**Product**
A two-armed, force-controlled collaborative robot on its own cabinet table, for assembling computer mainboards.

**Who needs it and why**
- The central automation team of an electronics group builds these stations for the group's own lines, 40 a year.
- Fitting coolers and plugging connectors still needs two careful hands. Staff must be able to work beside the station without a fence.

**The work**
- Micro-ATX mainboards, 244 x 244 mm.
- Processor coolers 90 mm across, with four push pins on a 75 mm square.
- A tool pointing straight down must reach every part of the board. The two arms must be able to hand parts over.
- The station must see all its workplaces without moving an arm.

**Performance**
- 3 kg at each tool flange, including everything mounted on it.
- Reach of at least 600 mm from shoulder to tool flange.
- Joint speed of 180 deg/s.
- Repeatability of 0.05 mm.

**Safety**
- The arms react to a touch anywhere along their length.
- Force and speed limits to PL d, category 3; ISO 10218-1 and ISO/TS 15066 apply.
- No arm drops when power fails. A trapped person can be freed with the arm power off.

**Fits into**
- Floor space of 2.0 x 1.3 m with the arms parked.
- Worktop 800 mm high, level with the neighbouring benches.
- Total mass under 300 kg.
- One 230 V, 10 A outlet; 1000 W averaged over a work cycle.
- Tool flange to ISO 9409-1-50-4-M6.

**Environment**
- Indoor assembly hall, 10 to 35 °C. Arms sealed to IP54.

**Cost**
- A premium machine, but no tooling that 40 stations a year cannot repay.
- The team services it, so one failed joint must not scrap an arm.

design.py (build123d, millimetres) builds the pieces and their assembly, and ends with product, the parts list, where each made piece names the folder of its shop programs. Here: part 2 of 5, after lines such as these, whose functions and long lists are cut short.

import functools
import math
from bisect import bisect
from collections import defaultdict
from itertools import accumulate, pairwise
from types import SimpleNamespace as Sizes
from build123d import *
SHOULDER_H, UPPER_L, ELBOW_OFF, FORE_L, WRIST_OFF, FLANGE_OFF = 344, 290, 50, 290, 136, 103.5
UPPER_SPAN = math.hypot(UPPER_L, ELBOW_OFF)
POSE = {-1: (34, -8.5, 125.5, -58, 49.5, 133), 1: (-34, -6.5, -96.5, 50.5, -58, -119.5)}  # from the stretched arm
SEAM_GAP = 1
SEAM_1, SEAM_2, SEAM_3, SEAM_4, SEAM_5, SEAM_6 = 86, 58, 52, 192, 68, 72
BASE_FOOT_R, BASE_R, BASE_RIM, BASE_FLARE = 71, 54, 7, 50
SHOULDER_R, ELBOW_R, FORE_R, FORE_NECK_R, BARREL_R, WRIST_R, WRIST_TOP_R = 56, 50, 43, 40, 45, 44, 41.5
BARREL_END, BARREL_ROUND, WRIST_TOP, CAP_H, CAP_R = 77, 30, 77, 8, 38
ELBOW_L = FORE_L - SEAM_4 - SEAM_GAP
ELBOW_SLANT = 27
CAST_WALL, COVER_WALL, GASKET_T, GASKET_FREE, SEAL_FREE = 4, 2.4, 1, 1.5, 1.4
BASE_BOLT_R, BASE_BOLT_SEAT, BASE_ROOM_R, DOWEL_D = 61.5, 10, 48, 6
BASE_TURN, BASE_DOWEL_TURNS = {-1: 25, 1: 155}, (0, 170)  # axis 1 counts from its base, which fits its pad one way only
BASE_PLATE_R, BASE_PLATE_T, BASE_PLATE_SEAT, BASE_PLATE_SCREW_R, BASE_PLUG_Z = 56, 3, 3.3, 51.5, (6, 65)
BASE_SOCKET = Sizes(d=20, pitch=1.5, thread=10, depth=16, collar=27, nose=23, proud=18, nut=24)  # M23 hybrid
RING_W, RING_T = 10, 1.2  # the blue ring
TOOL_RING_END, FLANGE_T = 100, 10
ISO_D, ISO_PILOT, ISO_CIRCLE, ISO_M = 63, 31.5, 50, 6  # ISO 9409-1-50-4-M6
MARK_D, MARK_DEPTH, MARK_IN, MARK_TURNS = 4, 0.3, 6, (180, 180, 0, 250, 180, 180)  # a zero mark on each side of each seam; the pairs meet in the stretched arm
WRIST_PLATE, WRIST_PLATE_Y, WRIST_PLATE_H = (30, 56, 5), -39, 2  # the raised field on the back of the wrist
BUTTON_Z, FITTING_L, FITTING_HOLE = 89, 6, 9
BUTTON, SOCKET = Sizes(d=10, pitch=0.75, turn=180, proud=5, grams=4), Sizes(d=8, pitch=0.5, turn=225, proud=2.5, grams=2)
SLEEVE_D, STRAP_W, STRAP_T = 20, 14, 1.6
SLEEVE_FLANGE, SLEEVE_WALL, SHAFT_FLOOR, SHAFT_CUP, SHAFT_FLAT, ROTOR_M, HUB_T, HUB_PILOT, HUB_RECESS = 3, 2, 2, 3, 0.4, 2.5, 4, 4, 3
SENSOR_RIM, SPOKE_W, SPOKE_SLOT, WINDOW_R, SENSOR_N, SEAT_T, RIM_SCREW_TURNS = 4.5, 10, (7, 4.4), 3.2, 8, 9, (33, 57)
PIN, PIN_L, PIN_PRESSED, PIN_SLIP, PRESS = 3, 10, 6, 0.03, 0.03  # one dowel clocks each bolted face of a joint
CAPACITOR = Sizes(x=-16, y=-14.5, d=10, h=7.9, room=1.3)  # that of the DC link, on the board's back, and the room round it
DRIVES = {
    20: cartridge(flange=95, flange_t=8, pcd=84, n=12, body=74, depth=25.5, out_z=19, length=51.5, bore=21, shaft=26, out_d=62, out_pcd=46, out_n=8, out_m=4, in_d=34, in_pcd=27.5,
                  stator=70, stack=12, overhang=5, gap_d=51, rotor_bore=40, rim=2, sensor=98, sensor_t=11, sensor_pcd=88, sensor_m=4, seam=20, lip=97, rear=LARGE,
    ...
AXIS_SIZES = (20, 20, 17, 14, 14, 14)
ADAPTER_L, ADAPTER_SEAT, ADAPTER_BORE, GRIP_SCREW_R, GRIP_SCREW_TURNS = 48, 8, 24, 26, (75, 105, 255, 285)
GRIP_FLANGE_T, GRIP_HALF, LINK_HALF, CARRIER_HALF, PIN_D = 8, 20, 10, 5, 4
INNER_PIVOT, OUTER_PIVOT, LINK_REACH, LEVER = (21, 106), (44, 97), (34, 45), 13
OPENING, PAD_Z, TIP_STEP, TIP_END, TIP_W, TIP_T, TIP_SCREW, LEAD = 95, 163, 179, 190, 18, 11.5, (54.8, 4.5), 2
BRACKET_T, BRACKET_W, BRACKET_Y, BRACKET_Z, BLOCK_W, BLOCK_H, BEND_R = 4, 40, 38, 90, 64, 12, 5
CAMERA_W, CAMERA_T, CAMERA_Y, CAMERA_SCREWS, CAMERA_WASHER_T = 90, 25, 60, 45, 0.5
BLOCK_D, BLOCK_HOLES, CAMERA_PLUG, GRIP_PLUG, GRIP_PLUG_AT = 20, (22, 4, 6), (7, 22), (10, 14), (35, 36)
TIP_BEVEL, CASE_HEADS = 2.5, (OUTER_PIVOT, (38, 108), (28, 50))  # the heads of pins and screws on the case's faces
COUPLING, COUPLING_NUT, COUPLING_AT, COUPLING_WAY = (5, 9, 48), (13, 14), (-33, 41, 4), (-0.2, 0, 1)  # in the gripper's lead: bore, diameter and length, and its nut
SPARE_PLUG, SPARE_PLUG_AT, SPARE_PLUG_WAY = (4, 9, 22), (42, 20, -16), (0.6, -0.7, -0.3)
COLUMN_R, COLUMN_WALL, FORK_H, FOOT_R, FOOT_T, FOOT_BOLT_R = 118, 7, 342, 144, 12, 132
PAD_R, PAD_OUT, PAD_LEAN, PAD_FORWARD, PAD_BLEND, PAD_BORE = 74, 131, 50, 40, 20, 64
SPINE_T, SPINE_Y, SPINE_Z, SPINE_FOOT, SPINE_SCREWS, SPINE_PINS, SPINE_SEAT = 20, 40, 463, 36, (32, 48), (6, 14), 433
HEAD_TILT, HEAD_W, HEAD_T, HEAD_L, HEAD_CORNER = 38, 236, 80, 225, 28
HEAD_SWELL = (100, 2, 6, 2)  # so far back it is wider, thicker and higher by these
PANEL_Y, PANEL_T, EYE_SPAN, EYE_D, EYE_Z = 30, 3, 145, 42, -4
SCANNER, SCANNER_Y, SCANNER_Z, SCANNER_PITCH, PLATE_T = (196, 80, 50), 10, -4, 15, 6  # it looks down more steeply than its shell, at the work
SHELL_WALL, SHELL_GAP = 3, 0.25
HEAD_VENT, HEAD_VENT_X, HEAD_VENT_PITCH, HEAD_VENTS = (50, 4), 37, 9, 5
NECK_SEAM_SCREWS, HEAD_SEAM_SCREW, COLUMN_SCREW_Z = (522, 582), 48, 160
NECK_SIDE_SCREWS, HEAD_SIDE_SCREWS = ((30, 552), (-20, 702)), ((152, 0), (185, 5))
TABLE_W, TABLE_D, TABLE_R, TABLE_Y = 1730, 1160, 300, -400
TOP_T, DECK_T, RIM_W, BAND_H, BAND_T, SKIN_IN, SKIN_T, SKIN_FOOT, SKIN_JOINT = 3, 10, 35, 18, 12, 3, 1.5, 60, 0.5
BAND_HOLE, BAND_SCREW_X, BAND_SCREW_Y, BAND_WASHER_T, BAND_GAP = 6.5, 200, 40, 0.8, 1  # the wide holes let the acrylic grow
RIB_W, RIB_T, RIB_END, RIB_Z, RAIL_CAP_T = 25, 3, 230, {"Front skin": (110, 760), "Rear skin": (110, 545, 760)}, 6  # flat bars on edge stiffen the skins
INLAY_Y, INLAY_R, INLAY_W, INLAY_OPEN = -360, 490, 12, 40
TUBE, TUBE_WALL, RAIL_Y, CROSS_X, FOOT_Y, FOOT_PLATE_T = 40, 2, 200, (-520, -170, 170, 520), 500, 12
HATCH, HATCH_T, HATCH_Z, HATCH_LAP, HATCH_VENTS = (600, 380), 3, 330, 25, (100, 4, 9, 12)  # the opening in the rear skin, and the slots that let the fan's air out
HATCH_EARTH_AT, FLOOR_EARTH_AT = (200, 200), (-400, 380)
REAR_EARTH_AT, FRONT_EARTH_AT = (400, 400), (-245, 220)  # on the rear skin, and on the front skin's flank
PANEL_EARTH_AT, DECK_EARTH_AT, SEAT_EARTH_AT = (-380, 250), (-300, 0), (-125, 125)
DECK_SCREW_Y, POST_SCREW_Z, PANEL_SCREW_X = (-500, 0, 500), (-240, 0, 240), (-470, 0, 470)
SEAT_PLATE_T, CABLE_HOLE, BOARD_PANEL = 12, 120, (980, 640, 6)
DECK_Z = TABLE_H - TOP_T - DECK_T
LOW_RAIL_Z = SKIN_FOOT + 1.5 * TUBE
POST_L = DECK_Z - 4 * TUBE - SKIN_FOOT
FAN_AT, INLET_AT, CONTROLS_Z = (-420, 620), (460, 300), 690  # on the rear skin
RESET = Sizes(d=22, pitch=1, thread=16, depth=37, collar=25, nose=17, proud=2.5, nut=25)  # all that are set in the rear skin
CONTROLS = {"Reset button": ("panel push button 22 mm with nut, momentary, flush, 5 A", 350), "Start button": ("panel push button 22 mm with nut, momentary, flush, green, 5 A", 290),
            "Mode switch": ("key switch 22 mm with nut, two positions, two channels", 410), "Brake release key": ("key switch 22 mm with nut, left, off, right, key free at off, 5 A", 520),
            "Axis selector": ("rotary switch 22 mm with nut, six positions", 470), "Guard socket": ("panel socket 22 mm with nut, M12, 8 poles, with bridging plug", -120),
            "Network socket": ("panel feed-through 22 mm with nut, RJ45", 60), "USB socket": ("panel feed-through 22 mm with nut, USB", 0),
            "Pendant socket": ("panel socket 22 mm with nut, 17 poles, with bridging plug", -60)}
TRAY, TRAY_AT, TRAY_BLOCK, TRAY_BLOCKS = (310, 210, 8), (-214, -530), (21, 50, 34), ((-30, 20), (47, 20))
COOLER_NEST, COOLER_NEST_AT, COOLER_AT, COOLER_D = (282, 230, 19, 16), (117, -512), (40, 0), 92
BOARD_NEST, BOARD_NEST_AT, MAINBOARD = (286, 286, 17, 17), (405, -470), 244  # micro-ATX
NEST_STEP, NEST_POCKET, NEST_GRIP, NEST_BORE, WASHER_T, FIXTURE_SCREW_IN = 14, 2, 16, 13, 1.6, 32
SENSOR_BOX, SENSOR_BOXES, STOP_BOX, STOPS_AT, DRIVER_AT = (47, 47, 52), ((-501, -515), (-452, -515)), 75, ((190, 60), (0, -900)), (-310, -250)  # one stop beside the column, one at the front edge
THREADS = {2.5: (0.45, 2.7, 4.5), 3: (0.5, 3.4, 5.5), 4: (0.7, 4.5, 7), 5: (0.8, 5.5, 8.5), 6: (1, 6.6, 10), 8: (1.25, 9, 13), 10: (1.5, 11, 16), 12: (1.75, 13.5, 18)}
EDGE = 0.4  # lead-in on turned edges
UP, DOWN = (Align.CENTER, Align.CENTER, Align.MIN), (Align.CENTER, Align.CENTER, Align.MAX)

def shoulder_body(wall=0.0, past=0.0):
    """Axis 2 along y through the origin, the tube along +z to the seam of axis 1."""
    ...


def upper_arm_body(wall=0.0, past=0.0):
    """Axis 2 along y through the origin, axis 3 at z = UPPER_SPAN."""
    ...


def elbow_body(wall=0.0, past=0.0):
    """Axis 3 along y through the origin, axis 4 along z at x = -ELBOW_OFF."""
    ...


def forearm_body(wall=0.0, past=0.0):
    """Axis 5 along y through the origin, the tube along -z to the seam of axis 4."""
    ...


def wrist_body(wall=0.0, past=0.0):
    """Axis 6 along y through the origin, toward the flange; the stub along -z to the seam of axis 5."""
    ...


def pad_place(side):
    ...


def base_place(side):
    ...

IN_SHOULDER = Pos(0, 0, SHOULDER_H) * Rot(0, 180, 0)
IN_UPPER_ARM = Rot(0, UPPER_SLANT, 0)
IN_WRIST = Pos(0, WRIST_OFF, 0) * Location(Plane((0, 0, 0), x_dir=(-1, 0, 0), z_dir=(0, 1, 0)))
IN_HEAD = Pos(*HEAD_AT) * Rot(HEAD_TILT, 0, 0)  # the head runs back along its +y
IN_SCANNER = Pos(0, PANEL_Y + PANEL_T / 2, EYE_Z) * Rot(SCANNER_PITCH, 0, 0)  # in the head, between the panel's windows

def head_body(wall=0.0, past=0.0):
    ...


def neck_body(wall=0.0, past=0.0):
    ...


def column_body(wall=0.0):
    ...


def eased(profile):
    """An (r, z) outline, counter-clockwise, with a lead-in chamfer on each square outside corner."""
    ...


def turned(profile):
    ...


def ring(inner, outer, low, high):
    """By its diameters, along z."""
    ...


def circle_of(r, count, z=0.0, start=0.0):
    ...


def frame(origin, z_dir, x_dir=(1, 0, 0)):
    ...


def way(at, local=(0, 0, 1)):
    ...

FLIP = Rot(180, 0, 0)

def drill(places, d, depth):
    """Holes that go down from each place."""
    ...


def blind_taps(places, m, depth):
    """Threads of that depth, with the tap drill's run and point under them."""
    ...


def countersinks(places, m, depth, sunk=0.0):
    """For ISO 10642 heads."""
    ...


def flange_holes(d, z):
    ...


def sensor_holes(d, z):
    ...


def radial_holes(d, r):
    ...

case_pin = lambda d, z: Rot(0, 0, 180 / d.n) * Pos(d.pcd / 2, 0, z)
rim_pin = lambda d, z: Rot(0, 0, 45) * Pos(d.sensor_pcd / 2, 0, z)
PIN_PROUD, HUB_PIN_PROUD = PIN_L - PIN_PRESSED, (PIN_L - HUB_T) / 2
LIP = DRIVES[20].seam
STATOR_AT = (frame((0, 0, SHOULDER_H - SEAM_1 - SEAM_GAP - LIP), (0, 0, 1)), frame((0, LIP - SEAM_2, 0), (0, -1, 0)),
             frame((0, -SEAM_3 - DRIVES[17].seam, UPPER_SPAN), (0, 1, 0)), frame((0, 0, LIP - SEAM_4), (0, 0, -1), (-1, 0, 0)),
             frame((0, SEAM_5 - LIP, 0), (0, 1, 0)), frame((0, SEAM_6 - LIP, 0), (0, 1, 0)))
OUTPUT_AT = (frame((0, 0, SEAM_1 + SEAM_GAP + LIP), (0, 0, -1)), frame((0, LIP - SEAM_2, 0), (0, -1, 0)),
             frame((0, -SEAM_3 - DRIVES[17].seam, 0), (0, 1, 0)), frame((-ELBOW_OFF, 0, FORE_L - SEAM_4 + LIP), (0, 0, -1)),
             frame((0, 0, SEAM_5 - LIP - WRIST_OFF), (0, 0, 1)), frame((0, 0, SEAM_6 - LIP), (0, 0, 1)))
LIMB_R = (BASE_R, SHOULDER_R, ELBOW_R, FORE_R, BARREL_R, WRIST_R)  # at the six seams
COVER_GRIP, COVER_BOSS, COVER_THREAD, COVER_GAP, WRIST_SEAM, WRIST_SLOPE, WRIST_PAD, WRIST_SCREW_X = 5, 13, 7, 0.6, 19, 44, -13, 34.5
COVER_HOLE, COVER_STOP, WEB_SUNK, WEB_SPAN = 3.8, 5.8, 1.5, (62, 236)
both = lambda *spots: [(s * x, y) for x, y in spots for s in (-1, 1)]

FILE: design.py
LINKS = {
    "shoulder": Sizes(body=shoulder_body, lies=IN_SHOULDER, stators=(0, 1), outputs=(), at=frame((0, 22, 0), (0, 1, 0), (-1, 0, 0)), end=128, span=128, screws=both((44.7, -25), (51, 35), (46, 100))),
    "upper arm": Sizes(body=upper_arm_body, lies=IN_UPPER_ARM, stators=(2,), outputs=(1,), at=frame((0, -102, 0), (0, -1, 0)), end=None, span=UPPER_SPAN, screws=[*both((50.5, 15), (37, 122), (43.8, 255)), (0, -51.2), (0, 339.5)]),
    "elbow": Sizes(body=elbow_body, lies=Location(), stators=(), outputs=(2, 3), at=Rot(0, -ELBOW_SLANT, 0) * frame((0, 20, 0), (0, 1, 0), (-1, 0, 0)), end=64, span=64, screws=[*both((36, -28)), (40.5, 46), (-30, 46)]),
    "forearm": Sizes(body=forearm_body, lies=Location(), stators=(3, 4), outputs=(), at=frame((0, -6, 0), (0, -1, 0), (-1, 0, 0)), end=72, span=0, screws=[*both((38.6, 12)), (0, -40.5)]),
    "wrist": Sizes(body=wrist_body, lies=IN_WRIST, stators=(5,), outputs=(4,), at=Pos(0, -WRIST_SEAM, 0) * Rot(-WRIST_SLOPE, 0, 0) * frame((0, 0, 0), (0, -1, 0)), end=None, screws=[])}
WRIST_SCREWS = [frame((s * WRIST_SCREW_X, WRIST_PAD, 0), (0, -1, 0)) for s in (-1, 1)]
CAP_BORE, CAP_BARB, CAP_RIB = 50, 0.5, (54, 60)


def rim_screws():
    """In the elbow. They draw the rim of axis 4's sensor into its close bore; the dowel in its shoulder shares the torque."""
    return [OUTPUT_AT[3] * at for at in radial_holes(DRIVES[14], FORE_R + 0.1 - RING_T)]


def cover_screws(link, z=0.0):
    return [link.at * Pos(x, y, z) for x, y in link.screws]


def slab(link, low, high, start=-400.0, end=None):
    """Between two heights over a cover's seam, and two places along it."""
    end = 400 if end is None else end
    return link.at * Pos(-200, start, low) * Solid.make_box(400, end - start, high - low)


def stator_bores(axis):
    """The (diameter, floor) steps that take a cartridge, from the seam inward along -z of its seat."""
    d = DRIVES[AXIS_SIZES[axis]]
    return [*([(d.lip, -SLEEVE_FLANGE)] if d.lip else []), (d.sleeve, -SLEEVE_FLANGE - SEAT_T)]


def sensor_bores(axis):
    """Those that take a torque sensor, inward along +z."""
    d = DRIVES[AXIS_SIZES[axis]]
    return [(d.sensor, d.link_z), (d.sensor_bore, d.link_z + (3 if axis == 3 else SEAT_T))]


def seats(link):
    """Each mouth of a casting: its axis, a frame on the seam's face with z outward, its (diameter, depth) steps, its tapped holes and its dowel's hole."""
    for axis in link.stators:
        d = DRIVES[AXIS_SIZES[axis]]
        face = STATOR_AT[axis] * Pos(0, 0, d.seam)
        yield axis, face, [(bore, d.seam - z) for bore, z in stator_bores(axis)], 3, flange_holes(d, -SLEEVE_FLANGE - d.seam), (case_pin(d, -SLEEVE_FLANGE - d.seam), PIN + PIN_SLIP, PIN_PROUD + 1)
    for axis in link.outputs:
        d = DRIVES[AXIS_SIZES[axis]]
        mouth = d.seam + SEAM_GAP
        holes = [] if axis == 3 else circle_of(d.sensor_pcd / 2, SENSOR_N, mouth - d.link_z, 180 / SENSOR_N)
        pin = (FLIP * rim_pin(d, d.link_z - mouth) * FLIP, PIN + PIN_SLIP, PIN_PROUD + 1)
        yield axis, OUTPUT_AT[axis] * Pos(0, 0, mouth) * FLIP, [(bore, z - mouth) for bore, z in sensor_bores(axis)], d.sensor_m, holes, pin


def zero_mark(axis, face, lies=Location(), back=MARK_IN):
    """The place of a joint's mark, so far back from a seam's face; lies is the piece's place in its link."""
    out = Vector(way(lies.inverse() * Rot(0, 0, MARK_TURNS[axis]), (1, 0, 0)))
    return frame((face * Pos(0, 0, -back)).position + out * LIMB_R[axis], out, way(face))


def zero_marks(link):
    return [zero_mark(axis, face, link.lies, MARK_IN + RING_W * (axis == 3 and axis in link.outputs)) for axis, face, *_ in seats(link)]


def dimples(places):
    """The dimple of a drill's point."""
    r = MARK_D / 2
    add([at * turned([(0, -MARK_DEPTH - 0.6 * r), (r, -MARK_DEPTH), (r, 2), (0, 2)]) for at in places], mode=Mode.SUBTRACT)


def stepped(steps, past=3.0):
    """A stepped bore that goes down from z = 0, with a lead-in at each step."""
    tops = [0, *(depth for _, depth in steps)]
    side = [p for (d, depth), top in zip(steps, tops) for p in ((d / 2 + EDGE, -top), (d / 2, -top - EDGE), (d / 2, -depth))]
    side[-1] = (side[-1][0], side[-1][1] - past)
    return turned([(0, 1), (side[0][0], 1), *side, (0, side[-1][1])][::-1])


@functools.cache
def cored_room(name):
    """The hollow of a casting: what its walls, seat rings, screw bosses and the bridge at the cover's end leave."""
    link = LINKS[name]
    with BuildPart(mode=Mode.PRIVATE) as room:
        add(link.body(CAST_WALL, 2))
        for axis, face, steps, *_ in seats(link):
            add(face * ring(0, 2 * LIMB_R[axis] - 4, -steps[-1][1], 5), mode=Mode.SUBTRACT)
        if link.screws:
            drill(cover_screws(link, 6), 11, COVER_BOSS + 6)
        if name == "upper arm":  # a web under the cover closes the section against twist
            add(slab(link, -WEB_SUNK - CAST_WALL, -WEB_SUNK, *WEB_SPAN), mode=Mode.SUBTRACT)
        if name == "wrist":
            drill([at * Pos(math.copysign(3, at.position.X), 0, 1.5) for at in WRIST_SCREWS], 14.6, 15.5)
        if link.end:
            add(slab(link, -CAST_WALL, 100, link.end - 6, link.end + CAST_WALL), mode=Mode.SUBTRACT)
    return room.part


def make_link(name):
    link = LINKS[name]
    with BuildPart() as housing:
        add(link.body())
        add(cored_room(name), mode=Mode.SUBTRACT)
        add(slab(link, 0, 200, end=link.end), mode=Mode.SUBTRACT)
        for _, face, steps, m, holes, (pin, *pin_size) in seats(link):
            add(face * stepped(steps, 0.5), mode=Mode.SUBTRACT)
            drill([face * pin], *pin_size)
            if holes:
                drill([face * at for at in holes], m, SEAT_T + 0.5)
        dimples(zero_marks(link))
        if link.screws:
            blind_taps(cover_screws(link), 3, COVER_THREAD)
        if name == "wrist":
            drill([at * Pos(0, 0, 20) for at in WRIST_SCREWS], 10, 20)
            blind_taps(WRIST_SCREWS, 3, COVER_THREAD)
        if name == "elbow":  # the blue ring's bed, and the screws under it
            bed = FORE_R + 0.2 - RING_T
            add(Pos(-ELBOW_OFF, 0, ELBOW_L) * ring(2 * bed, 2 * FORE_R + 12, -RING_W - 0.4, 1), mode=Mode.SUBTRACT)
            countersinks(rim_screws(), 3, 4)
    return housing.part


@functools.cache
def cover_shell(name):
    """A cover where it lies on its link."""
    link = LINKS[name]
    with BuildPart(mode=Mode.PRIVATE) as room:
        add(link.body(COVER_WALL, 2))
        if link.screws:
            drill(cover_screws(link, 90), 11, 95)
        if name == "wrist":
            drill([at * Pos(0, 0, 90) for at in WRIST_SCREWS], 9, 100)
        if link.end:
            add(slab(link, -5, 100, link.end - COVER_GAP - COVER_WALL, link.end + 5), mode=Mode.SUBTRACT)
    with BuildPart(mode=Mode.PRIVATE) as cover:
        add(link.body())
        add(room.part, mode=Mode.SUBTRACT)
        add(slab(link, GASKET_T, 200, end=link.end and link.end - COVER_GAP), mode=Mode.INTERSECT)
        if link.screws:
            with BuildSketch(Plane(link.at).offset(GASKET_T + COVER_GRIP)):  # a groove for each screw, open to the side
                for x, y in link.screws:
                    out = Vector(x, y - min(max(y, 0), link.span)).normalized() * 5
                    SlotCenterPoint(Vector(x, y) + out, (x, y), 6.2)
            extrude(amount=80, mode=Mode.SUBTRACT)
            with Locations(*cover_screws(link)):  # these stand on the casting, and set the gasket's squeeze
                Cylinder(COVER_STOP / 2, GASKET_T + 1, align=UP)
            drill(cover_screws(link, 10), COVER_HOLE, 10)
        if name == "upper arm":  # a recess over the capacitor of drive 3
            drill([STATOR_AT[2] * Pos(CAPACITOR.x, CAPACITOR.y, DRIVES[AXIS_SIZES[2]].board_z)], CAPACITOR.d + 2 * CAPACITOR.room, CAPACITOR.h + CAPACITOR.room)
    return cover.part


def cover_place(name):
    """The long cover is drawn on the slant, as it lies on the printer's bed."""
    return LINKS[name].at * Rot(0, 0, 45 if name == "upper arm" else 0) if name != "wrist" else Location()


def make_cover(name):
    with BuildPart() as cover:
        add(cover_place(name).inverse() * cover_shell(name))
        if name == "wrist":  # two posts reach down to pads in the casting; the cap hides their screws
            with BuildSketch(mode=Mode.PRIVATE) as field:
                with Locations((0, WRIST_PLATE_Y)):
                    RectangleRounded(*WRIST_PLATE)
            sleeve = Rot(90, 0, 0) * ring(2 * WRIST_R - 4, 2 * (WRIST_R + WRIST_PLATE_H), 0, WRIST_TOP)
            add(sleeve & extrude(field.sketch, amount=2 * WRIST_R, mode=Mode.PRIVATE))
            with Locations(*WRIST_SCREWS):
                Cylinder(4.45, 16, align=UP)
            drill([at * Pos(0, 0, 70) for at in WRIST_SCREWS], 6.2, 70 - COVER_GRIP - GASKET_T)
            drill([at * Pos(0, 0, 10) for at in WRIST_SCREWS], THREADS[3][1], 10)
            drill([frame((0, -WRIST_TOP, 0), (0, -1, 0))], CAP_BORE, 4)
            with BuildSketch(Plane.XZ.offset(WRIST_TOP)):  # the cap's notches
                with PolarLocations(0, 2, angular_range=180):
                    Rectangle(CAP_BORE + 2 * CAP_BARB + 0.6, 10)
            extrude(amount=-4, mode=Mode.SUBTRACT)
    return cover.part


def make_gasket(name):
    """The cover's footprint, cut from sheet; the screws squeeze it to GASKET_T."""
    link = LINKS[name]
    flat = link.at.inverse() * cover_shell(name)
    rim = max((f for f in flat.faces().filter_by(Plane.XY) if abs(f.center().Z - GASKET_T) < 1e-3), key=lambda f: f.area)
    with BuildPart() as gasket:
        extrude(rim, amount=GASKET_FREE, dir=(0, 0, -1))
    return gasket.part


def make_wrist_cap():
    """It stands on z = 0; a rib presses its gasket on the cover's top, and four arms snap under that. An eighth of a turn brings them to notches, where it lifts off."""
    with BuildPart() as cap:
        Cylinder(CAP_R, CAP_H, align=UP)
        fillet(cap.edges().sort_by(Axis.Z)[-1], 3.5)
        Cylinder(CAP_R - 2, CAP_H - 2, align=UP, mode=Mode.SUBTRACT)
        add(ring(*CAP_RIB, GASKET_T, CAP_H - 1))
        r, barb, under = CAP_BORE / 2 - 0.2, CAP_BORE / 2 + CAP_BARB, -COVER_WALL - 0.05
        with BuildSketch(Plane.XZ, mode=Mode.PRIVATE) as arm:
            Polygon((r - 1.2, under - 2.5), (r - 0.3, under - 2.5), (barb, under - 0.5), (barb, under), (r, under), (r, CAP_H - 1), (r - 1.2, CAP_H - 1), align=None)
        for k in range(4):
            revolve(arm.sketch.rotate(Axis.Z, 90 * k + 35), Axis.Z, 20)
    return cap.part


def make_cap_gasket():
    with BuildPart() as gasket:
        add(ring(*CAP_RIB, GASKET_T - GASKET_FREE, GASKET_T))
    return gasket.part


def make_status_lamp():
    return ring(16, 40, CAP_H - 4.6, CAP_H - 2)


def make_blue_ring():
    """Slit, so that it opens over the elbow's end. It is a little closer than its bed and holds by its own spring, so the screws under it stay within reach."""
    with BuildPart() as band:
        add(ring(2 * (FORE_R + 0.1 - RING_T), 2 * FORE_R + 0.4, -RING_W - 0.2, -0.2))
        with Locations((0, FORE_R, 0)):
            Box(0.6, 10, 40, mode=Mode.SUBTRACT)
    return band.part


def base_profile():
    d, mouth = DRIVES[20], SEAM_1 - DRIVES[20].link_z + DRIVES[20].seam + SEAM_GAP
    return [(BASE_ROOM_R, BASE_PLATE_SEAT), (BASE_PLATE_R, BASE_PLATE_SEAT), (BASE_PLATE_R, 0), (BASE_FOOT_R, 0), (BASE_FOOT_R, BASE_RIM), (BASE_R, BASE_FLARE), (BASE_R, SEAM_1), (d.sensor / 2, SEAM_1), (d.sensor / 2, mouth),
            (d.sensor_bore / 2, mouth), (d.sensor_bore / 2, mouth - SEAT_T), (BASE_ROOM_R, mouth - SEAT_T)]


BASE_FLARE_R = 64
base_bolts = lambda z: circle_of(BASE_BOLT_R, 4, z, 45)
base_dowels = lambda z: [Rot(0, 0, turn) * Pos(BASE_BOLT_R, 0, z) for turn in BASE_DOWEL_TURNS]
base_plate_screws = lambda z: [at * FLIP for at in circle_of(BASE_PLATE_SCREW_R, 4, z, 22.5)]
BASE_MARK = zero_mark(0, Pos(0, 0, SEAM_1))
BASE_PLATE_Z = BASE_PLATE_SEAT - BASE_PLATE_T


def make_arm_base():
    corners = eased(base_profile())
    k = corners.index((BASE_R, BASE_FLARE))
    with BuildPart() as base:
        with BuildSketch(Plane.XZ):
            with BuildLine():
                Polyline(*corners[k:], *corners[:k])
                RadiusArc(corners[k - 1], corners[k], BASE_FLARE_R)
            make_face()
        revolve(axis=Axis.Z)
        drill(base_bolts(SEAM_1), 14, SEAM_1 - BASE_BOLT_SEAT)
        drill(base_bolts(BASE_BOLT_SEAT), THREADS[8][1], BASE_BOLT_SEAT)
        drill([at * FLIP for at in base_dowels(0)], DOWEL_D + 0.02, 7)
        drill([OUTPUT_AT[0] * at for at in sensor_holes(DRIVES[20], DRIVES[20].link_z)], 4, SEAT_T)
        drill([OUTPUT_AT[0] * rim_pin(DRIVES[20], DRIVES[20].link_z) * FLIP], PIN + PIN_SLIP, PIN_PROUD + 1)
        blind_taps(base_plate_screws(BASE_PLATE_SEAT), 3, 6)
        dimples([BASE_MARK])
    return base.part


def make_base_plate():
    """It closes the arm and carries its socket"""
    with BuildPart() as plate:
        add(ring(BASE_SOCKET.d + 0.2, 2 * BASE_PLATE_R - 0.6, 0, BASE_PLATE_T))
        countersinks(base_plate_screws(0), 3, BASE_PLATE_T)
    return plate.part


def make_base_plug():
    """In the frame of its socket."""
    (mouth, end), r = BASE_PLUG_Z, BASE_SOCKET.nose / 2
    return turned([(r, mouth), (r + 2.5, mouth), (r + 2.5, end - 15), (8, end), (0, end), (0, BASE_SOCKET.proud + 1), (r, BASE_SOCKET.proud + 1)])


TOOL_SEAT = SEAM_6 - LIP + DRIVES[14].link_z
TOOL_RECESS = TOOL_SEAT + 2.5
TOOL_MARK = zero_mark(5, Pos(0, 0, SEAM_6 + SEAM_GAP) * FLIP)
flange_screws = lambda z: circle_of(ISO_CIRCLE / 2, 4, z, 22.5)
flange_pin = lambda z: Pos(0, ISO_CIRCLE / 2, z)
iso_holes = lambda z: circle_of(ISO_CIRCLE / 2, 4, z, 45)
on_tool_ring = lambda fitting: Rot(0, 0, fitting.turn) * Pos(WRIST_R - 1, 0, BUTTON_Z) * Rot(0, 90, 0)


def tool_ring_profile():
    d, top, floor = DRIVES[14], SEAM_6 + SEAM_GAP, FLANGE_OFF - FLANGE_T
    return eased([(d.sensor / 2, top), (WRIST_R, top), (WRIST_R, TOOL_RING_END), (ISO_D / 2 + 0.02, TOOL_RING_END), (ISO_D / 2 + 0.02, floor), (21, floor),
                  (21, TOOL_RECESS), (d.sensor_bore / 2, TOOL_RECESS), (d.sensor_bore / 2, TOOL_SEAT), (d.sensor / 2, TOOL_SEAT)])


def make_tool_ring():
    d = DRIVES[14]
    with BuildPart() as collar:
        add(turned(tool_ring_profile()))
        blind_taps([OUTPUT_AT[5] * at for at in sensor_holes(d, d.link_z)], 3, 7)
        drill([OUTPUT_AT[5] * rim_pin(d, d.link_z) * FLIP], PIN + PIN_SLIP, PIN_PROUD + 1)
        drill(flange_screws(FLANGE_OFF - FLANGE_T), 4, FLANGE_OFF - FLANGE_T - TOOL_RECESS)
        drill([flange_pin(FLANGE_OFF - FLANGE_T)], PIN + PIN_SLIP, FLANGE_OFF - FLANGE_T - TOOL_RECESS)
        dimples([TOOL_MARK])
        for f in (BUTTON, SOCKET):
            core, thread = (f.d - f.pitch) / 2, FITTING_L + 2 * f.pitch
            add(on_tool_ring(f) * turned([(0, -FITTING_HOLE - 0.6 * core), (core, -FITTING_HOLE), (core, -thread), (f.d / 2, -thread), (f.d / 2, 2), (0, 2)]), mode=Mode.SUBTRACT)
            drill([on_tool_ring(f)], 4, WRIST_R - 20)
    return collar.part


def tool_flange_profile():
    low = FLANGE_OFF - FLANGE_T
    return eased([(0, low), (ISO_D / 2, low), (ISO_D / 2, FLANGE_OFF), (ISO_PILOT / 2, FLANGE_OFF), (ISO_PILOT / 2, FLANGE_OFF - 6), (0, FLANGE_OFF - 6)])


def make_tool_flange():
    """Solid in its middle, and set in the tool ring on sealant, to keep dust and water out."""
    with BuildPart() as flange:
        add(turned(tool_flange_profile()))
        drill(iso_holes(FLANGE_OFF), ISO_M, FLANGE_T)
        drill([Pos(ISO_CIRCLE / 2, 0, FLANGE_OFF)], DOWEL_D, FLANGE_T)
        drill([flange_pin(FLANGE_OFF - FLANGE_T) * FLIP], PIN, PIN_PRESSED)
        drill(flange_screws(FLANGE_OFF), 7.5, 4.4)
        drill(flange_screws(FLANGE_OFF), THREADS[4][1], FLANGE_T)
    return flange.part


def make_panel_fitting(f):
    """A button or socket that is screwed into a wall, down to its collar."""
    r = f.d / 2
    return turned([(0, -FITTING_L), (r, -FITTING_L), (r, 1), (r + 0.8, 1), (r + 0.8, 1.8), (r - 1, 1.8), (r - 1, f.proud - 0.4), (r - 1.4, f.proud), (0, f.proud)])


# ======================================================================== gripper and wrist camera
LINK_L = math.hypot(*LINK_REACH)
LINK_OPEN = math.degrees(math.atan2(*LINK_REACH))
LINK_SWING = LINK_OPEN - math.degrees(math.asin((LINK_REACH[0] - OPENING / 2) / LINK_L))
LEVER_PIN = (INNER_PIVOT[0] - LEVER * math.cos(math.radians(LINK_SWING / 2)), INNER_PIVOT[1] + LEVER * math.sin(math.radians(LINK_SWING / 2)))
NUT_STROKE = 2 * (LEVER_PIN[1] - INNER_PIVOT[1])
reach = lambda pivot: (pivot[0] + LINK_REACH[0], pivot[1] + LINK_REACH[1])
across_y = lambda *spots, y=GRIP_HALF: [frame((x, y, z), (0, 1, 0)) for x, z in spots]
grip_screws = lambda z: [Rot(0, 0, turn) * Pos(GRIP_SCREW_R, 0, z) for turn in GRIP_SCREW_TURNS]
tip_screws = lambda z: [Pos(TIP_SCREW[0], s * TIP_SCREW[1], z) for s in (-1, 1)]
camera_screws = lambda z: [Pos(s * CAMERA_SCREWS / 2, CAMERA_Y, z) * FLIP for s in (-1, 1)]

block_holes = [frame((s * BLOCK_HOLES[0] / 2, CAMERA_Y + BLOCK_D / 2, BRACKET_Z + BLOCK_H / 2), (0, 1, 0)) for s in (-1, 1)]
camera_socket = frame((-CAMERA_W / 2, CAMERA_Y, BRACKET_Z + BLOCK_H + 7), (-1, 0, 0), (0, 1, 0))
gripper_socket = across_y(GRIP_PLUG_AT)[0]
coupling_place, spare_plug_place = Location(Plane(COUPLING_AT, z_dir=COUPLING_WAY)), Location(Plane(SPARE_PLUG_AT, z_dir=SPARE_PLUG_WAY))


def bar(a, b, width):
    return SlotCenterPoint(((a[0] + b[0]) / 2, (a[1] + b[1]) / 2), b, width)


def make_gripper_case():
    half = [(36, GRIP_FLANGE_T), (42, 14), (42, 46), (32, 58), (32, 82), (50, 92), (50, 103), (30, 122), (22, 136)]
    with BuildPart() as case:
        with BuildSketch(Plane.XZ):
            Polygon(*half, *((-x, z) for x, z in half[::-1]), align=None)
        extrude(amount=GRIP_HALF, both=True)
        Cylinder(ISO_D / 2, GRIP_FLANGE_T, align=UP)
        Cylinder(ADAPTER_BORE / 2 - 0.02, 3, align=DOWN)
        drill(grip_screws(GRIP_FLANGE_T), THREADS[4][1], GRIP_FLANGE_T)
        with Locations((0, 0, 86)):  # the room of the nut and links
            Box(120, 2 * LINK_HALF + 0.4, 42, align=UP, mode=Mode.SUBTRACT)
        with Locations((36, 0, 120), (-36, 0, 120)):
            Box(58, 2 * LINK_HALF + 0.4, 30, align=UP, mode=Mode.SUBTRACT)
        drill([Pos(0, 0, 76)], 32, 56)
        drill([Pos(0, 0, 133)], 6.06, 60)
        drill(across_y(*both(INNER_PIVOT, OUTER_PIVOT)), PIN_D + 0.06, 2 * GRIP_HALF)
    return case.part


def make_gripper_cheek():
    with BuildPart() as cheek:
        with BuildSketch(Plane.XZ):
            Polygon((32, 58), (38, 56), (46, 64), (47, 80), (41, 87), (32, 82), align=None)
        extrude(amount=9, both=True)
    return cheek.part


def make_gripper_motor():
    return ring(16.6, 32, 20, 76)


def make_gripper_screw():
    return turned([(0, 20.1), (8, 20.1), (8, 75.9), (3, 75.9), (3, 132.9), (0, 132.9)])


def make_gripper_nut():
    with BuildPart() as nut:
        with Locations((0, 0, LEVER_PIN[1])):
            Box(26, 2 * CARRIER_HALF, 12)
            with Locations((10.5, 0, 0), (-10.5, 0, 0)):
                Box(10, 20, PIN_D + 0.06, mode=Mode.SUBTRACT)
        drill([Pos(0, 0, 130)], 6.06, 60)
    return nut.part


def make_gripper_link(inner):
    """Two side plates and a web, with the pins that run in case, finger and nut."""
    pivot, width = (INNER_PIVOT, 9) if inner else (OUTER_PIVOT, 12)
    along = lambda t: (pivot[0] + t * LINK_REACH[0], pivot[1] + t * LINK_REACH[1])
    with BuildPart() as link:
        with BuildSketch(Plane.XZ):
            bar(pivot, reach(pivot), width)
            if inner:
                bar(pivot, LEVER_PIN, 7)
        extrude(amount=LINK_HALF, both=True)
        Box(400, 2 * CARRIER_HALF + 0.4, 400, mode=Mode.SUBTRACT)
        with BuildSketch(Plane.XZ):
            bar(along(0.25), along(0.55), width - 2)
        extrude(amount=LINK_HALF - 1, both=True)
        for spot, half in ((pivot, GRIP_HALF), (reach(pivot), LINK_HALF), *([(LEVER_PIN, LINK_HALF)] if inner else [])):
            with Locations(*across_y(spot, y=0)):
                Cylinder(PIN_D / 2, 2 * half)
    return link.part


def make_pin_head():
    return turned([(0, 0), (3, 0), (3, 0.6), (2, 1.2), (0, 1.2)])


def make_gripper_finger():
    inner, outer = reach(INNER_PIVOT), reach(OUTER_PIVOT)
    with BuildPart() as finger:
        with BuildSketch(Plane.XZ):
            bar(inner, outer, 11)
            with Locations((inner[0], inner[1] + 5)):
                Rectangle(9, 10)
        extrude(amount=CARRIER_HALF, both=True)
        with Locations((OPENING / 2 + TIP_T / 2 + 0.5, 0, PAD_Z)):
            Box(TIP_T - 1, TIP_W, 6.5, align=DOWN)
        drill(across_y(inner, outer), PIN_D + 0.06, 2 * GRIP_HALF)
        drill(tip_screws(PAD_Z), 3, 5.5)
    return finger.part


TIP_OUTLINE = [(OPENING / 2, PAD_Z), (OPENING / 2 + TIP_T, PAD_Z), (OPENING / 2 + TIP_T, TIP_STEP), (OPENING / 2 + 4, TIP_STEP), (OPENING / 2 + 4, TIP_END - TIP_BEVEL),
               (OPENING / 2 + 4 - TIP_BEVEL, TIP_END), (OPENING / 2, TIP_END)]


def make_fingertip():
    with BuildPart() as tip:
        with BuildSketch(Plane.XZ):
            Polygon(*TIP_OUTLINE, align=None)
        extrude(amount=TIP_W / 2, both=True)
        drill(tip_screws(TIP_STEP), THREADS[3][1], TIP_STEP - PAD_Z)
    return tip.part


def adapter_profile():
    """From the tool flange's face; ISO 9409-1-50-4-M6."""
    return eased([(ADAPTER_BORE / 2, -4), (ISO_PILOT / 2 - 0.015, -4), (ISO_PILOT / 2 - 0.015, 0), (ISO_D / 2, 0), (ISO_D / 2, ADAPTER_L), (ADAPTER_BORE / 2, ADAPTER_L)])


def make_gripper_adapter():
    with BuildPart() as adapter:
        add(turned(adapter_profile()))
        drill(iso_holes(ADAPTER_L), 10.5, ADAPTER_L - ADAPTER_SEAT)
        drill(iso_holes(ADAPTER_SEAT), THREADS[ISO_M][1], ADAPTER_SEAT)
        drill([Pos(ISO_CIRCLE / 2, 0, 0) * FLIP], DOWEL_D + 0.02, 7)
        blind_taps(grip_screws(ADAPTER_L), 4, 11)
    return adapter.part


BRACKET_START, BRACKET_END = GRIP_HALF + 0.5, CAMERA_Y + 8


def make_camera_bracket():
    """A Z of sheet: under the gripper's front screws, down its front, and out over the camera."""
    t, top = BRACKET_T, GRIP_FLANGE_T
    with BuildPart() as bracket:
        with BuildSketch(Plane.YZ) as side:
            Polygon((BRACKET_START, top), (BRACKET_Y + t, top), (BRACKET_Y + t, BRACKET_Z - t), (BRACKET_END, BRACKET_Z - t), (BRACKET_END, BRACKET_Z),
                    (BRACKET_Y, BRACKET_Z), (BRACKET_Y, top + t), (BRACKET_START, top + t), align=None)
            for corners, r in ((((BRACKET_Y, top + t), (BRACKET_Y + t, BRACKET_Z - t)), BEND_R), (((BRACKET_Y + t, top), (BRACKET_Y, BRACKET_Z)), BEND_R + t)):
                fillet([side.vertices().sort_by_distance(c)[0] for c in corners], r)
        extrude(amount=BRACKET_W / 2, both=True)
        with Locations((0, BRACKET_END, BRACKET_Z)):
            Box(BLOCK_W, 16, t, align=(Align.CENTER, Align.MAX, Align.MAX))
        drill(grip_screws(top + t)[:2], THREADS[4][1], t)
        drill(camera_screws(BRACKET_Z - t), THREADS[3][1], t)
    return bracket.part


def make_camera_block():
    with BuildPart() as block:
        with Locations((0, CAMERA_Y, BRACKET_Z)):
            Box(BLOCK_W, BLOCK_D, BLOCK_H, align=UP)
        blind_taps(block_holes, *BLOCK_HOLES[1:])
        drill(camera_screws(BRACKET_Z), THREADS[3][1], BLOCK_H)
    return block.part

def make_wrist_camera():
    top = BRACKET_Z + BLOCK_H
    with BuildPart() as camera:
        with BuildSketch(Plane.XY.offset(top)):
            with Locations((0, CAMERA_Y)):
                SlotOverall(CAMERA_W, CAMERA_T)
        extrude(amount=CAMERA_T)
        fillet(camera.edges().group_by(Axis.Z)[0], 3)
        drill(camera_screws(top), 3, 4)
        with Locations((0, CAMERA_Y + CAMERA_T / 2, top + 9)):  # vent
            Box(62, 10, 3, mode=Mode.SUBTRACT)
        drill([Pos(x, CAMERA_Y, top + CAMERA_T) for x in (-32, -17, 4, 32)], 9, 1)
    return camera.part


def make_lead_plug(d, length):
    return turned([(0, 0), (d / 2, 0), (d / 2, 0.7 * length), (d / 2 - 1, length), (0, length)])


def make_lead_boot(bore, d, length):
    """The moulded body of a connector, on its lead."""
    return turned([(bore / 2, 0), (d / 2 - 1, 0), (d / 2, 0.25 * length), (d / 2, 0.75 * length), (d / 2 - 1, length), (bore / 2, length)])


def make_coupling_nut():
    (_, bore, length), (d, long) = COUPLING, COUPLING_NUT
    return turned(eased([(bore / 2, (length - long) / 2), (d / 2, (length - long) / 2), (d / 2, (length + long) / 2), (bore / 2, (length + long) / 2)]))


def make_strap(limb, out):
    """Hook-and-loop tape round a limb, and round the cable sleeve that lies so far out along +x."""
    with BuildPart() as strap:
        with BuildSketch(mode=Mode.PRIVATE) as wrapped:
            add(limb)
            with Locations((out + SLEEVE_D / 2 + 0.5, 0)):
                Circle(SLEEVE_D / 2 + 0.3)
        points = [tuple(e @ (k / 48))[:2] for e in wrapped.sketch.edges() for k in range(48)]
        ways = [(math.cos(a), math.sin(a)) for a in (math.tau * (k + 0.5) / 48 for k in range(48))]
        far = [max(x * c + y * s for x, y in points) + 0.05 for c, s in ways]
        with BuildSketch():
            for thick, mode in ((STRAP_T, Mode.ADD), (0, Mode.SUBTRACT)):
                sides = [(*w, h + thick) for w, h in zip(ways, far)]
                Polygon(*(((h * t - k * s) / (c * t - d * s), (c * k - d * h) / (c * t - d * s)) for (c, s, h), (d, t, k) in pairwise(sides + sides[:1])), align=None, mode=mode)
        extrude(amount=STRAP_W / 2, both=True)
    return strap.part


# ======================================================================== column, neck and head
foot_bolts = lambda z: circle_of(FOOT_BOLT_R, 8, z, 22.5)
spine_screws = lambda z: [Pos(0, y, z) * FLIP for y in SPINE_SCREWS]
spine_pins = lambda z: [Pos(s * SPINE_PINS[0], SPINE_Y - s * SPINE_PINS[1], z) for s in (-1, 1)]
on_column = lambda turn, z: Rot(0, 0, turn) * Pos(COLUMN_R, 0, z) * Rot(0, 90, 0)
COLUMN_PORTS = ((on_column(60, 250), 24), (on_column(120, 250), 24), (on_column(150, 40), 18))  # for the sleeves and the table's cables
HEAD_PORT, HEAD_PORT_D = Pos(0, 10, SPINE_Z), 12  # an M8 plug passes
SPINE_BOSS_D, COLUMN_SCREW = 42, on_column(0, COLUMN_SCREW_Z)
FOOT_OUTLINE = [(0, 0), (FOOT_R, 0), (FOOT_R, FOOT_T), (COLUMN_R + 3, FOOT_T), (COLUMN_R - 1, FOOT_T + 4), (0, FOOT_T + 4)]


@functools.cache
def column_room():
    with BuildPart(mode=Mode.PRIVATE) as room:
        add(column_body(COLUMN_WALL))
        with Locations((0, SPINE_Y, SPINE_SEAT)):
            Cylinder(SPINE_BOSS_D / 2, 30, align=UP, mode=Mode.SUBTRACT)
    return room.part


def make_column():
    with BuildPart() as column:
        add(column_body())
        add(turned(FOOT_OUTLINE))
        with Locations((0, SPINE_Y, SPINE_Z)):
            Cylinder(SPINE_BOSS_D / 2, 22, align=DOWN)
        add(column_room(), mode=Mode.SUBTRACT)
        drill(foot_bolts(FOOT_T), THREADS[10][1], FOOT_T)
        for side in POSE:
            drill([base_place(side)], PAD_BORE, 2 * COLUMN_WALL + 1)
            drill([base_place(side) * at for at in base_bolts(0)], 8, 2 * COLUMN_WALL + 1)
            drill([base_place(side) * at for at in base_dowels(0)], DOWEL_D, 6)
        drill(spine_screws(SPINE_SEAT), THREADS[6][1], SPINE_Z - SPINE_SEAT)
        drill(spine_pins(SPINE_Z), PIN, PIN_PRESSED)
        drill([COLUMN_SCREW], 4, COLUMN_WALL + 1)
        drill([HEAD_PORT], HEAD_PORT_D, SPINE_Z - SPINE_SEAT)
        for at, d in COLUMN_PORTS:
            drill([at * Pos(0, 0, 1)], d, COLUMN_WALL + 3)
    return column.part


in_head = lambda y, z: tuple((IN_HEAD * Pos(0, y, z)).position)[1:]
in_scanner = lambda y, z: tuple((IN_HEAD * IN_SCANNER * Pos(0, y, SCANNER_Z + z)).position)[1:]
PLATE_Y = SCANNER_Y + SCANNER[1]
SPINE_FRONT = 10
SPINE_OUTLINE = [(SPINE_Y - SPINE_FOOT / 2, SPINE_Z), (SPINE_Y + SPINE_FOOT / 2, SPINE_Z), (50, 606), (-8, 727), in_head(200, 20), in_scanner(PLATE_Y + PLATE_T, 20), in_scanner(PLATE_Y + PLATE_T, -20),
                 in_head(142, -20), (-48, 702), (SPINE_FRONT, 616), (SPINE_FRONT, 505)]
SPINE_HOLES = [*NECK_SIDE_SCREWS, *(in_head(*p) for p in HEAD_SIDE_SCREWS)]
across_x = lambda spots, x: [frame((x, y, z), (math.copysign(1, x), 0, 0), (0, 1, 0)) for y, z in spots]
seam_screws = lambda y: [frame((0, y, z), (0, -1, 0)) for z in NECK_SEAM_SCREWS]
on_plate = lambda spots, y, facing: [frame((x, y, SCANNER_Z + z), (0, facing, 0)) for x, z in spots]
in_plate = lambda *where: [IN_HEAD * IN_SCANNER * at for at in on_plate(*where)]
NOSE_SCREWS, SCANNER_SCREWS = ((0, -10), (0, 10)), ((-45, 0), (45, 0))
SIDE_GRIP, SIDE_SHIFT = 6, 8
side_screws = lambda spots, side: [(y, z + side * SIDE_SHIFT) for y, z in spots]  # the two sides' screws pass each other

spine_side_taps = lambda: [at for side in POSE for at in across_x(side_screws(SPINE_HOLES, side), side * SPINE_T / 2)]


def make_spine():
    """Its milled foot stands on two dowels."""
    with BuildPart() as spine:
        with BuildSketch(Plane.YZ):
            Polygon(*SPINE_OUTLINE, align=None)
        extrude(amount=SPINE_T / 2, both=True)
        blind_taps(spine_side_taps(), 4, 11)
        blind_taps(spine_screws(SPINE_Z), 6, 16)
        drill([at * FLIP for at in spine_pins(SPINE_Z)], PIN + PIN_SLIP, PIN_PROUD + 1)
        blind_taps(seam_screws(SPINE_FRONT), 4, 10)
        blind_taps(in_plate(NOSE_SCREWS, PLATE_Y + PLATE_T, -1), 5, 12)
    return spine.part


def make_scanner_plate():
    """In the camera's frame."""
    with BuildPart() as plate:
        with BuildSketch(Plane.XZ.offset(-PLATE_Y)):
            with Locations((0, SCANNER_Z)):
                RectangleRounded(120, 44, 5)
        extrude(amount=-PLATE_T)
        countersinks(on_plate(NOSE_SCREWS, PLATE_Y, -1), 5, PLATE_T)
        drill(on_plate(SCANNER_SCREWS, PLATE_Y, -1), THREADS[5][1], PLATE_T)
    return plate.part


eyes = lambda y, z=0: [frame((s * EYE_SPAN / 2, y, z), (0, -1, 0)) for s in (-1, 1)]
SCANNER_TOP = Pos(0, HEAD_SEAM_SCREW, SCANNER_Z + SCANNER[2] / 2)
scanner_threads = on_plate(SCANNER_SCREWS, PLATE_Y, 1)


def make_scanner():
    with BuildPart() as scanner:
        with BuildSketch(Plane.XZ.offset(-SCANNER_Y)):
            with Locations((0, SCANNER_Z)):
                RectangleRounded(SCANNER[0], SCANNER[2], 12)
        extrude(amount=-SCANNER[1])
        for at in eyes(SCANNER_Y):
            add(at * turned([(0, -1), (19, -1), (19, 9), (16, 9), (15, 5), (0, 5)]))
        drill(scanner_threads, 5, 8)
        drill([SCANNER_TOP], 4, 8)
    return scanner.part


def make_lens():
    with BuildPart() as lens:
        with BuildSketch(Plane.XZ):
            with BuildLine():
                side = Polyline((0, 8), (0, 5), (13, 5), (13, 5.6))
                RadiusArc(side @ 1, side @ 0, -36)
            make_face()
        revolve(axis=Axis.Z)
    return lens.part


def make_face_panel():
    wider, thicker, lift = (v * PANEL_Y / HEAD_SWELL[0] for v in HEAD_SWELL[1:])
    with BuildPart() as panel:
        with BuildSketch(Plane.XZ.offset(-PANEL_Y)):
            with Locations((0, lift)):
                RectangleRounded(HEAD_W + wider - 2 * SHELL_WALL - 0.2, HEAD_T + thicker - 2 * SHELL_WALL, HEAD_CORNER - SHELL_WALL)
        extrude(amount=-PANEL_T)
        drill(eyes(PANEL_Y, EYE_Z), EYE_D, PANEL_T)
    return panel.part


def half_shell(outer, room, side, spots, seams):
    """One half of a shell, with posts for the screws into the spine's side, and half of each boss on the seam."""
    posts = across_x(spots, side * SPINE_T / 2)
    with BuildPart(mode=Mode.PRIVATE) as hollow:
        add(room)
        drill([at * Pos(0, 0, 150) for at in posts], 13, 150)
        for at, _ in seams:
            drill([at * Pos(0, 0, 70)], 13, 70)
    with BuildPart(mode=Mode.PRIVATE) as shell:
        add(outer)
        add(hollow.part, mode=Mode.SUBTRACT)
        split(bisect_by=Plane((side * SHELL_GAP, 0, 0), z_dir=(side, 0, 0)))
        for at, grip in [*((at, SIDE_GRIP) for at in posts), *seams]:
            drill([at * Pos(0, 0, 160)], 8, 160 - grip)
            drill([at * Pos(0, 0, grip)], THREADS[4][1], grip)
    return shell.part


SEAM_GRIP, NECK_FROM, NECK_SPAN = 10, (-283, -2), (341, 170)
IN_NECK = Pos(0, 0, SPINE_Z) * Rot(-55, 0, 0)  # the shells are drawn on the slant, as they lie on the printer's bed


def make_neck_shell(side):
    with BuildPart(mode=Mode.PRIVATE) as upright:
        add(half_shell(neck_body(), neck_body(SHELL_WALL, 2), side, side_screws(NECK_SIDE_SCREWS, side), [(at, SEAM_GRIP) for at in seam_screws(SPINE_FRONT)]))
        split(bisect_by=Plane(IN_HEAD * Pos(0, 0, -30) * FLIP))
        add(IN_HEAD * head_body(-0.6), mode=Mode.SUBTRACT)
        with Locations((0, 0, FORK_H)):
            Sphere(COLUMN_R + 2.5, rotation=(0, 90, 0), mode=Mode.SUBTRACT)
        drill([pad_place(side) * Pos(0, 0, BASE_RIM + 12)], 2 * PAD_R + 9, 90)
    with BuildPart() as neck:
        add(IN_NECK.inverse() * upright.part)
        with Locations((0, *NECK_FROM)):  # its points are blunted
            Box(200, *NECK_SPAN, align=(Align.CENTER, Align.MIN, Align.MIN), mode=Mode.INTERSECT)
    return neck.part


def make_head_shell(side):
    """In the head's frame."""
    spots = [tuple((IN_HEAD.inverse() * Pos(0, y, z)).position)[1:] for y, z in side_screws(SPINE_HOLES[2:], side)]
    with BuildPart(mode=Mode.PRIVATE) as room:
        add(head_body(SHELL_WALL, 2))
        for y in (PANEL_Y - 2.2, PANEL_Y + PANEL_T + 0.2):  # ribs that catch the face panel
            with BuildSketch(Plane.XZ.offset(-y)):
                Rectangle(300, 200)
                RectangleRounded(HEAD_W - 2 * SHELL_WALL - 5, HEAD_T - 2 * SHELL_WALL - 4, HEAD_CORNER - SHELL_WALL - 2, mode=Mode.SUBTRACT)
            extrude(amount=-2, mode=Mode.SUBTRACT)
    with BuildPart() as head:
        add(half_shell(head_body(), room.part, side, spots, [(IN_SCANNER * SCANNER_TOP, SEAM_GRIP)]))
        with Locations((0, 165, -HEAD_T / 2)):  # spine and cable come up here
            Box(44, 84, 16, mode=Mode.SUBTRACT)
        with BuildSketch(Plane.XZ.offset(-HEAD_L)):  # the camera's warm air leaves at the back
            with Locations((side * HEAD_VENT_X, 0)):
                with GridLocations(0, HEAD_VENT_PITCH, 1, HEAD_VENTS):
                    SlotOverall(*HEAD_VENT)
        extrude(amount=SHELL_WALL + 1, mode=Mode.SUBTRACT)
    return head.part


# ======================================================================== cabinet
def table_outline(inward):
    with BuildSketch(mode=Mode.PRIVATE) as outline:
        with Locations((0, TABLE_Y)):
            RectangleRounded(TABLE_W - 2 * inward, TABLE_D - 2 * inward, TABLE_R - inward)
    return outline.sketch


def inlay_outline(play):
    """An open ring: its ends lie to both sides of the column."""
    with BuildSketch(mode=Mode.PRIVATE) as inlay:
        SlotArc(Edge.make_circle(INLAY_R, Plane((0, INLAY_Y, 0)), 90 + INLAY_OPEN, 450 - INLAY_OPEN), INLAY_W + 2 * play)
    return inlay.sketch


def fixture_screws(size, at, z):
    return [Pos(at[0] + s * (size[0] / 2 - FIXTURE_SCREW_IN), at[1] + size[1] / 2 - FIXTURE_SCREW_IN, z) for s in (-1, 1)]


stop_screws = lambda z: [Pos(x + s * 22, y - s * 28, z) for x, y in STOPS_AT for s in (-1, 1)]
table_screws = lambda z: [at for size, place in ((TRAY, TRAY_AT), (COOLER_NEST, COOLER_NEST_AT), (BOARD_NEST, BOARD_NEST_AT)) for at in fixture_screws(size, place, z)]
deck_screws = lambda z: [Pos(x, TABLE_Y + y, z) for x in CROSS_X for y in DECK_SCREW_Y]
STOP_PORT_X, STOP_HOLE = 18, 14  # in the box's floor, clear of the rail under it
STOP_PORTS = [Pos(x + STOP_PORT_X, y, 0) for x, y in STOPS_AT]


def deck_threads():
    """M4, for the stop box, the earth wire and the light band."""
    return [*stop_screws(DECK_T), Pos(*DECK_EARTH_AT, DECK_T), *(Pos(0, TABLE_Y) * Rot(0, 0, turn) * at for turn in (0, 180) for at in band_screws(0))]


def make_deck():
    with BuildPart() as deck:
        extrude(table_outline(0), amount=DECK_T)
        drill([Pos(0, 0, DECK_T)], CABLE_HOLE, DECK_T)
        drill([port * Pos(0, 0, DECK_T) for port in STOP_PORTS], STOP_HOLE, DECK_T)
        drill(foot_bolts(DECK_T), 12, DECK_T)
        countersinks(deck_screws(DECK_T), 6, DECK_T)
        drill(table_screws(DECK_T), 6, DECK_T)
        drill(deck_threads(), 4, DECK_T)
    return deck.part


def make_table_top():
    with BuildPart() as top:
        with BuildSketch():
            add(table_outline(RIM_W + 0.3))
            add(inlay_outline(0.3), mode=Mode.SUBTRACT)
        extrude(amount=TOP_T)
        drill([Pos(0, 0, TOP_T)], CABLE_HOLE, TOP_T)
        drill([port * Pos(0, 0, TOP_T) for port in STOP_PORTS], STOP_HOLE, TOP_T)
        drill(foot_bolts(TOP_T), 12, TOP_T)
        drill(table_screws(TOP_T) + stop_screws(TOP_T), 8, TOP_T)
    return top.part


def make_rim():
    with BuildPart() as rim:
        with BuildSketch():
            add(table_outline(0))
            add(table_outline(RIM_W), mode=Mode.SUBTRACT)
        extrude(amount=TOP_T)
    return rim.part


def make_inlay():
    with BuildPart() as inlay:
        extrude(inlay_outline(0), amount=TOP_T)
    return inlay.part


def wrap(thick, high):
    """The front half of the cabinet's outline as a bent strip, about the table's middle."""
    with BuildPart(mode=Mode.PRIVATE) as strip:
        with BuildSketch():
            RectangleRounded(TABLE_W - 2 * SKIN_IN, TABLE_D - 2 * SKIN_IN, TABLE_R - SKIN_IN)
            RectangleRounded(TABLE_W - 2 * (SKIN_IN + thick), TABLE_D - 2 * (SKIN_IN + thick), TABLE_R - SKIN_IN - thick, mode=Mode.SUBTRACT)
            split(bisect_by=Plane.XZ.offset(SKIN_JOINT))
        extrude(amount=high)
    return strip.part


def band_screws(z):
    """Along the front, in each corner and near each end."""
    x, y, r = TABLE_W / 2 - TABLE_R, TABLE_R - TABLE_D / 2, TABLE_R - SKIN_IN - BAND_T / 2
    corner = r * math.sin(math.radians(45))
    return [Pos(*spot, z) * FLIP for spot in both((BAND_SCREW_X, y - r), (x, y - r), (x + corner, y - corner), (x + r, -BAND_SCREW_Y))]


def make_light_band():
    with BuildPart() as band:
        add(wrap(BAND_T, BAND_H))
        drill(band_screws(0), BAND_HOLE, BAND_H)
    return band.part


def make_skin_rib():
    """About the table's middle; it ends before the posts."""
    outer, inner = (Pos(0, -TABLE_Y) * table_outline(SKIN_IN + SKIN_T + inward) for inward in (0, RIB_W))
    with BuildPart() as rib:
        with BuildSketch():
            add(outer)
            add(inner, mode=Mode.SUBTRACT)
            split(bisect_by=Plane.XZ.offset(RIB_END))
        extrude(amount=RIB_T / 2, both=True)
    return rib.part


def make_rail_cap():
    with BuildPart() as cap:
        with BuildSketch():
            RectangleRounded(TUBE, TUBE, 4)
        extrude(amount=RAIL_CAP_T)
        drill([Pos(0, 0, RAIL_CAP_T)], 5, RAIL_CAP_T)
    return cap.part


SKIN_H = DECK_Z - BAND_H - BAND_GAP - SKIN_FOOT
SILL_X = (CROSS_X[0], CROSS_X[-1])
POST_MIDDLE = LOW_RAIL_Z + TUBE / 2 + POST_L / 2
skin_screws = [frame((s * (TABLE_W / 2 - SKIN_IN), -RAIL_Y, POST_MIDDLE + z - SKIN_FOOT), (s, 0, 0), (0, 1, 0)) for s in (-1, 1) for z in POST_SCREW_Z]
on_skin = lambda x, z: frame((x, SKIN_IN - TABLE_D / 2, z - SKIN_FOOT), (0, -1, 0))
sill_screws = [on_skin(x, SKIN_FOOT + TUBE / 2) for x in SILL_X]
front_earth = frame((SKIN_IN - TABLE_W / 2, FRONT_EARTH_AT[0], FRONT_EARTH_AT[1] - SKIN_FOOT), (-1, 0, 0), (0, 0, -1))
FAN, FAN_T, FAN_SCREWS, VENTS, INLET, INLET_SCREWS = 120, 25, 105, [(8 * k, 2 * round(math.sqrt(54 ** 2 - (8 * k) ** 2))) for k in range(-6, 7)], (28, 48), 40
fan_screws = [Pos(x * FAN_SCREWS / 2, y * FAN_SCREWS / 2, 0) for x in (-1, 1) for y in (-1, 1)]
inlet_screws = [Pos(x * INLET_SCREWS / 2, 0, 0) for x in (-1, 1)]
hatch_screws = [Pos(x * (HATCH[0] + HATCH_LAP) / 2, y * (HATCH[1] / 2 - 40), 0) for x in (-1, 1) for y in (-1, 1)]
CONTROLS_X, CLINCH_HOLE = [x for _, x in CONTROLS.values()], 6.4


def make_skin(rear):
    with BuildPart() as skin:
        add(wrap(SKIN_T, SKIN_H))
        drill(skin_screws + sill_screws, 6.5, SKIN_T)
        drill([on_skin(*REAR_EARTH_AT) if rear else front_earth], THREADS[4][1], SKIN_T)
        if rear:
            with BuildSketch(Plane(on_skin(*FAN_AT))):
                for y, long in VENTS:
                    with Locations((0, y)):
                        SlotOverall(long, 4)
            with BuildSketch(Plane(on_skin(*INLET_AT))):
                RectangleRounded(INLET[0] + 0.6, INLET[1] + 0.6, 1)
            with BuildSketch(Plane(on_skin(0, HATCH_Z))):
                RectangleRounded(*HATCH, 10)
            extrude(amount=-SKIN_T, mode=Mode.SUBTRACT)
            drill([on_skin(*FAN_AT) * at for at in fan_screws], THREADS[4][1], SKIN_T)
            drill([on_skin(x, CONTROLS_Z) for x in CONTROLS_X], RESET.d + 0.2, SKIN_T)
            drill([on_skin(0, HATCH_Z) * at for at in hatch_screws], CLINCH_HOLE, SKIN_T)
            drill([on_skin(*INLET_AT) * at for at in inlet_screws], THREADS[3][1], SKIN_T)
    return skin.part


def make_hatch():
    """It hangs on keyholes: with its four screws eased it lifts off, and breaker, fuses and relay lie just behind it."""
    long, wide, pitch, rows = HATCH_VENTS
    with BuildPart() as hatch:
        with BuildSketch():
            RectangleRounded(HATCH[0] + 2 * HATCH_LAP, HATCH[1] + 2 * HATCH_LAP, 10)
            with Locations(*hatch_screws):
                SlotCenterPoint((0, -6), (0, 0), THREADS[5][1], mode=Mode.SUBTRACT)
                with Locations((0, -12)):
                    Circle(5.5, mode=Mode.SUBTRACT)
            with GridLocations(long + 20, pitch, 3, rows):
                SlotOverall(long, wide, mode=Mode.SUBTRACT)
        extrude(amount=HATCH_T)
        drill([Pos(HATCH_EARTH_AT[0], HATCH_EARTH_AT[1] - HATCH_Z, HATCH_T)], THREADS[4][1], HATCH_T)
    return hatch.part


def make_clinch_nut():
    return turned([(2.5, -0.9), (CLINCH_HOLE / 2, -0.9), (CLINCH_HOLE / 2, 0), (4.35, 0), (4.35, 2), (2.5, 2)])


# Tubes lie along x about their middle. Each is (length, [(x, thread or hole, for a rivet nut)]); the holes are in the +z wall.
floor_nuts = lambda pitch: [(k * pitch, 5, True) for k in (-1, 0, 1)]
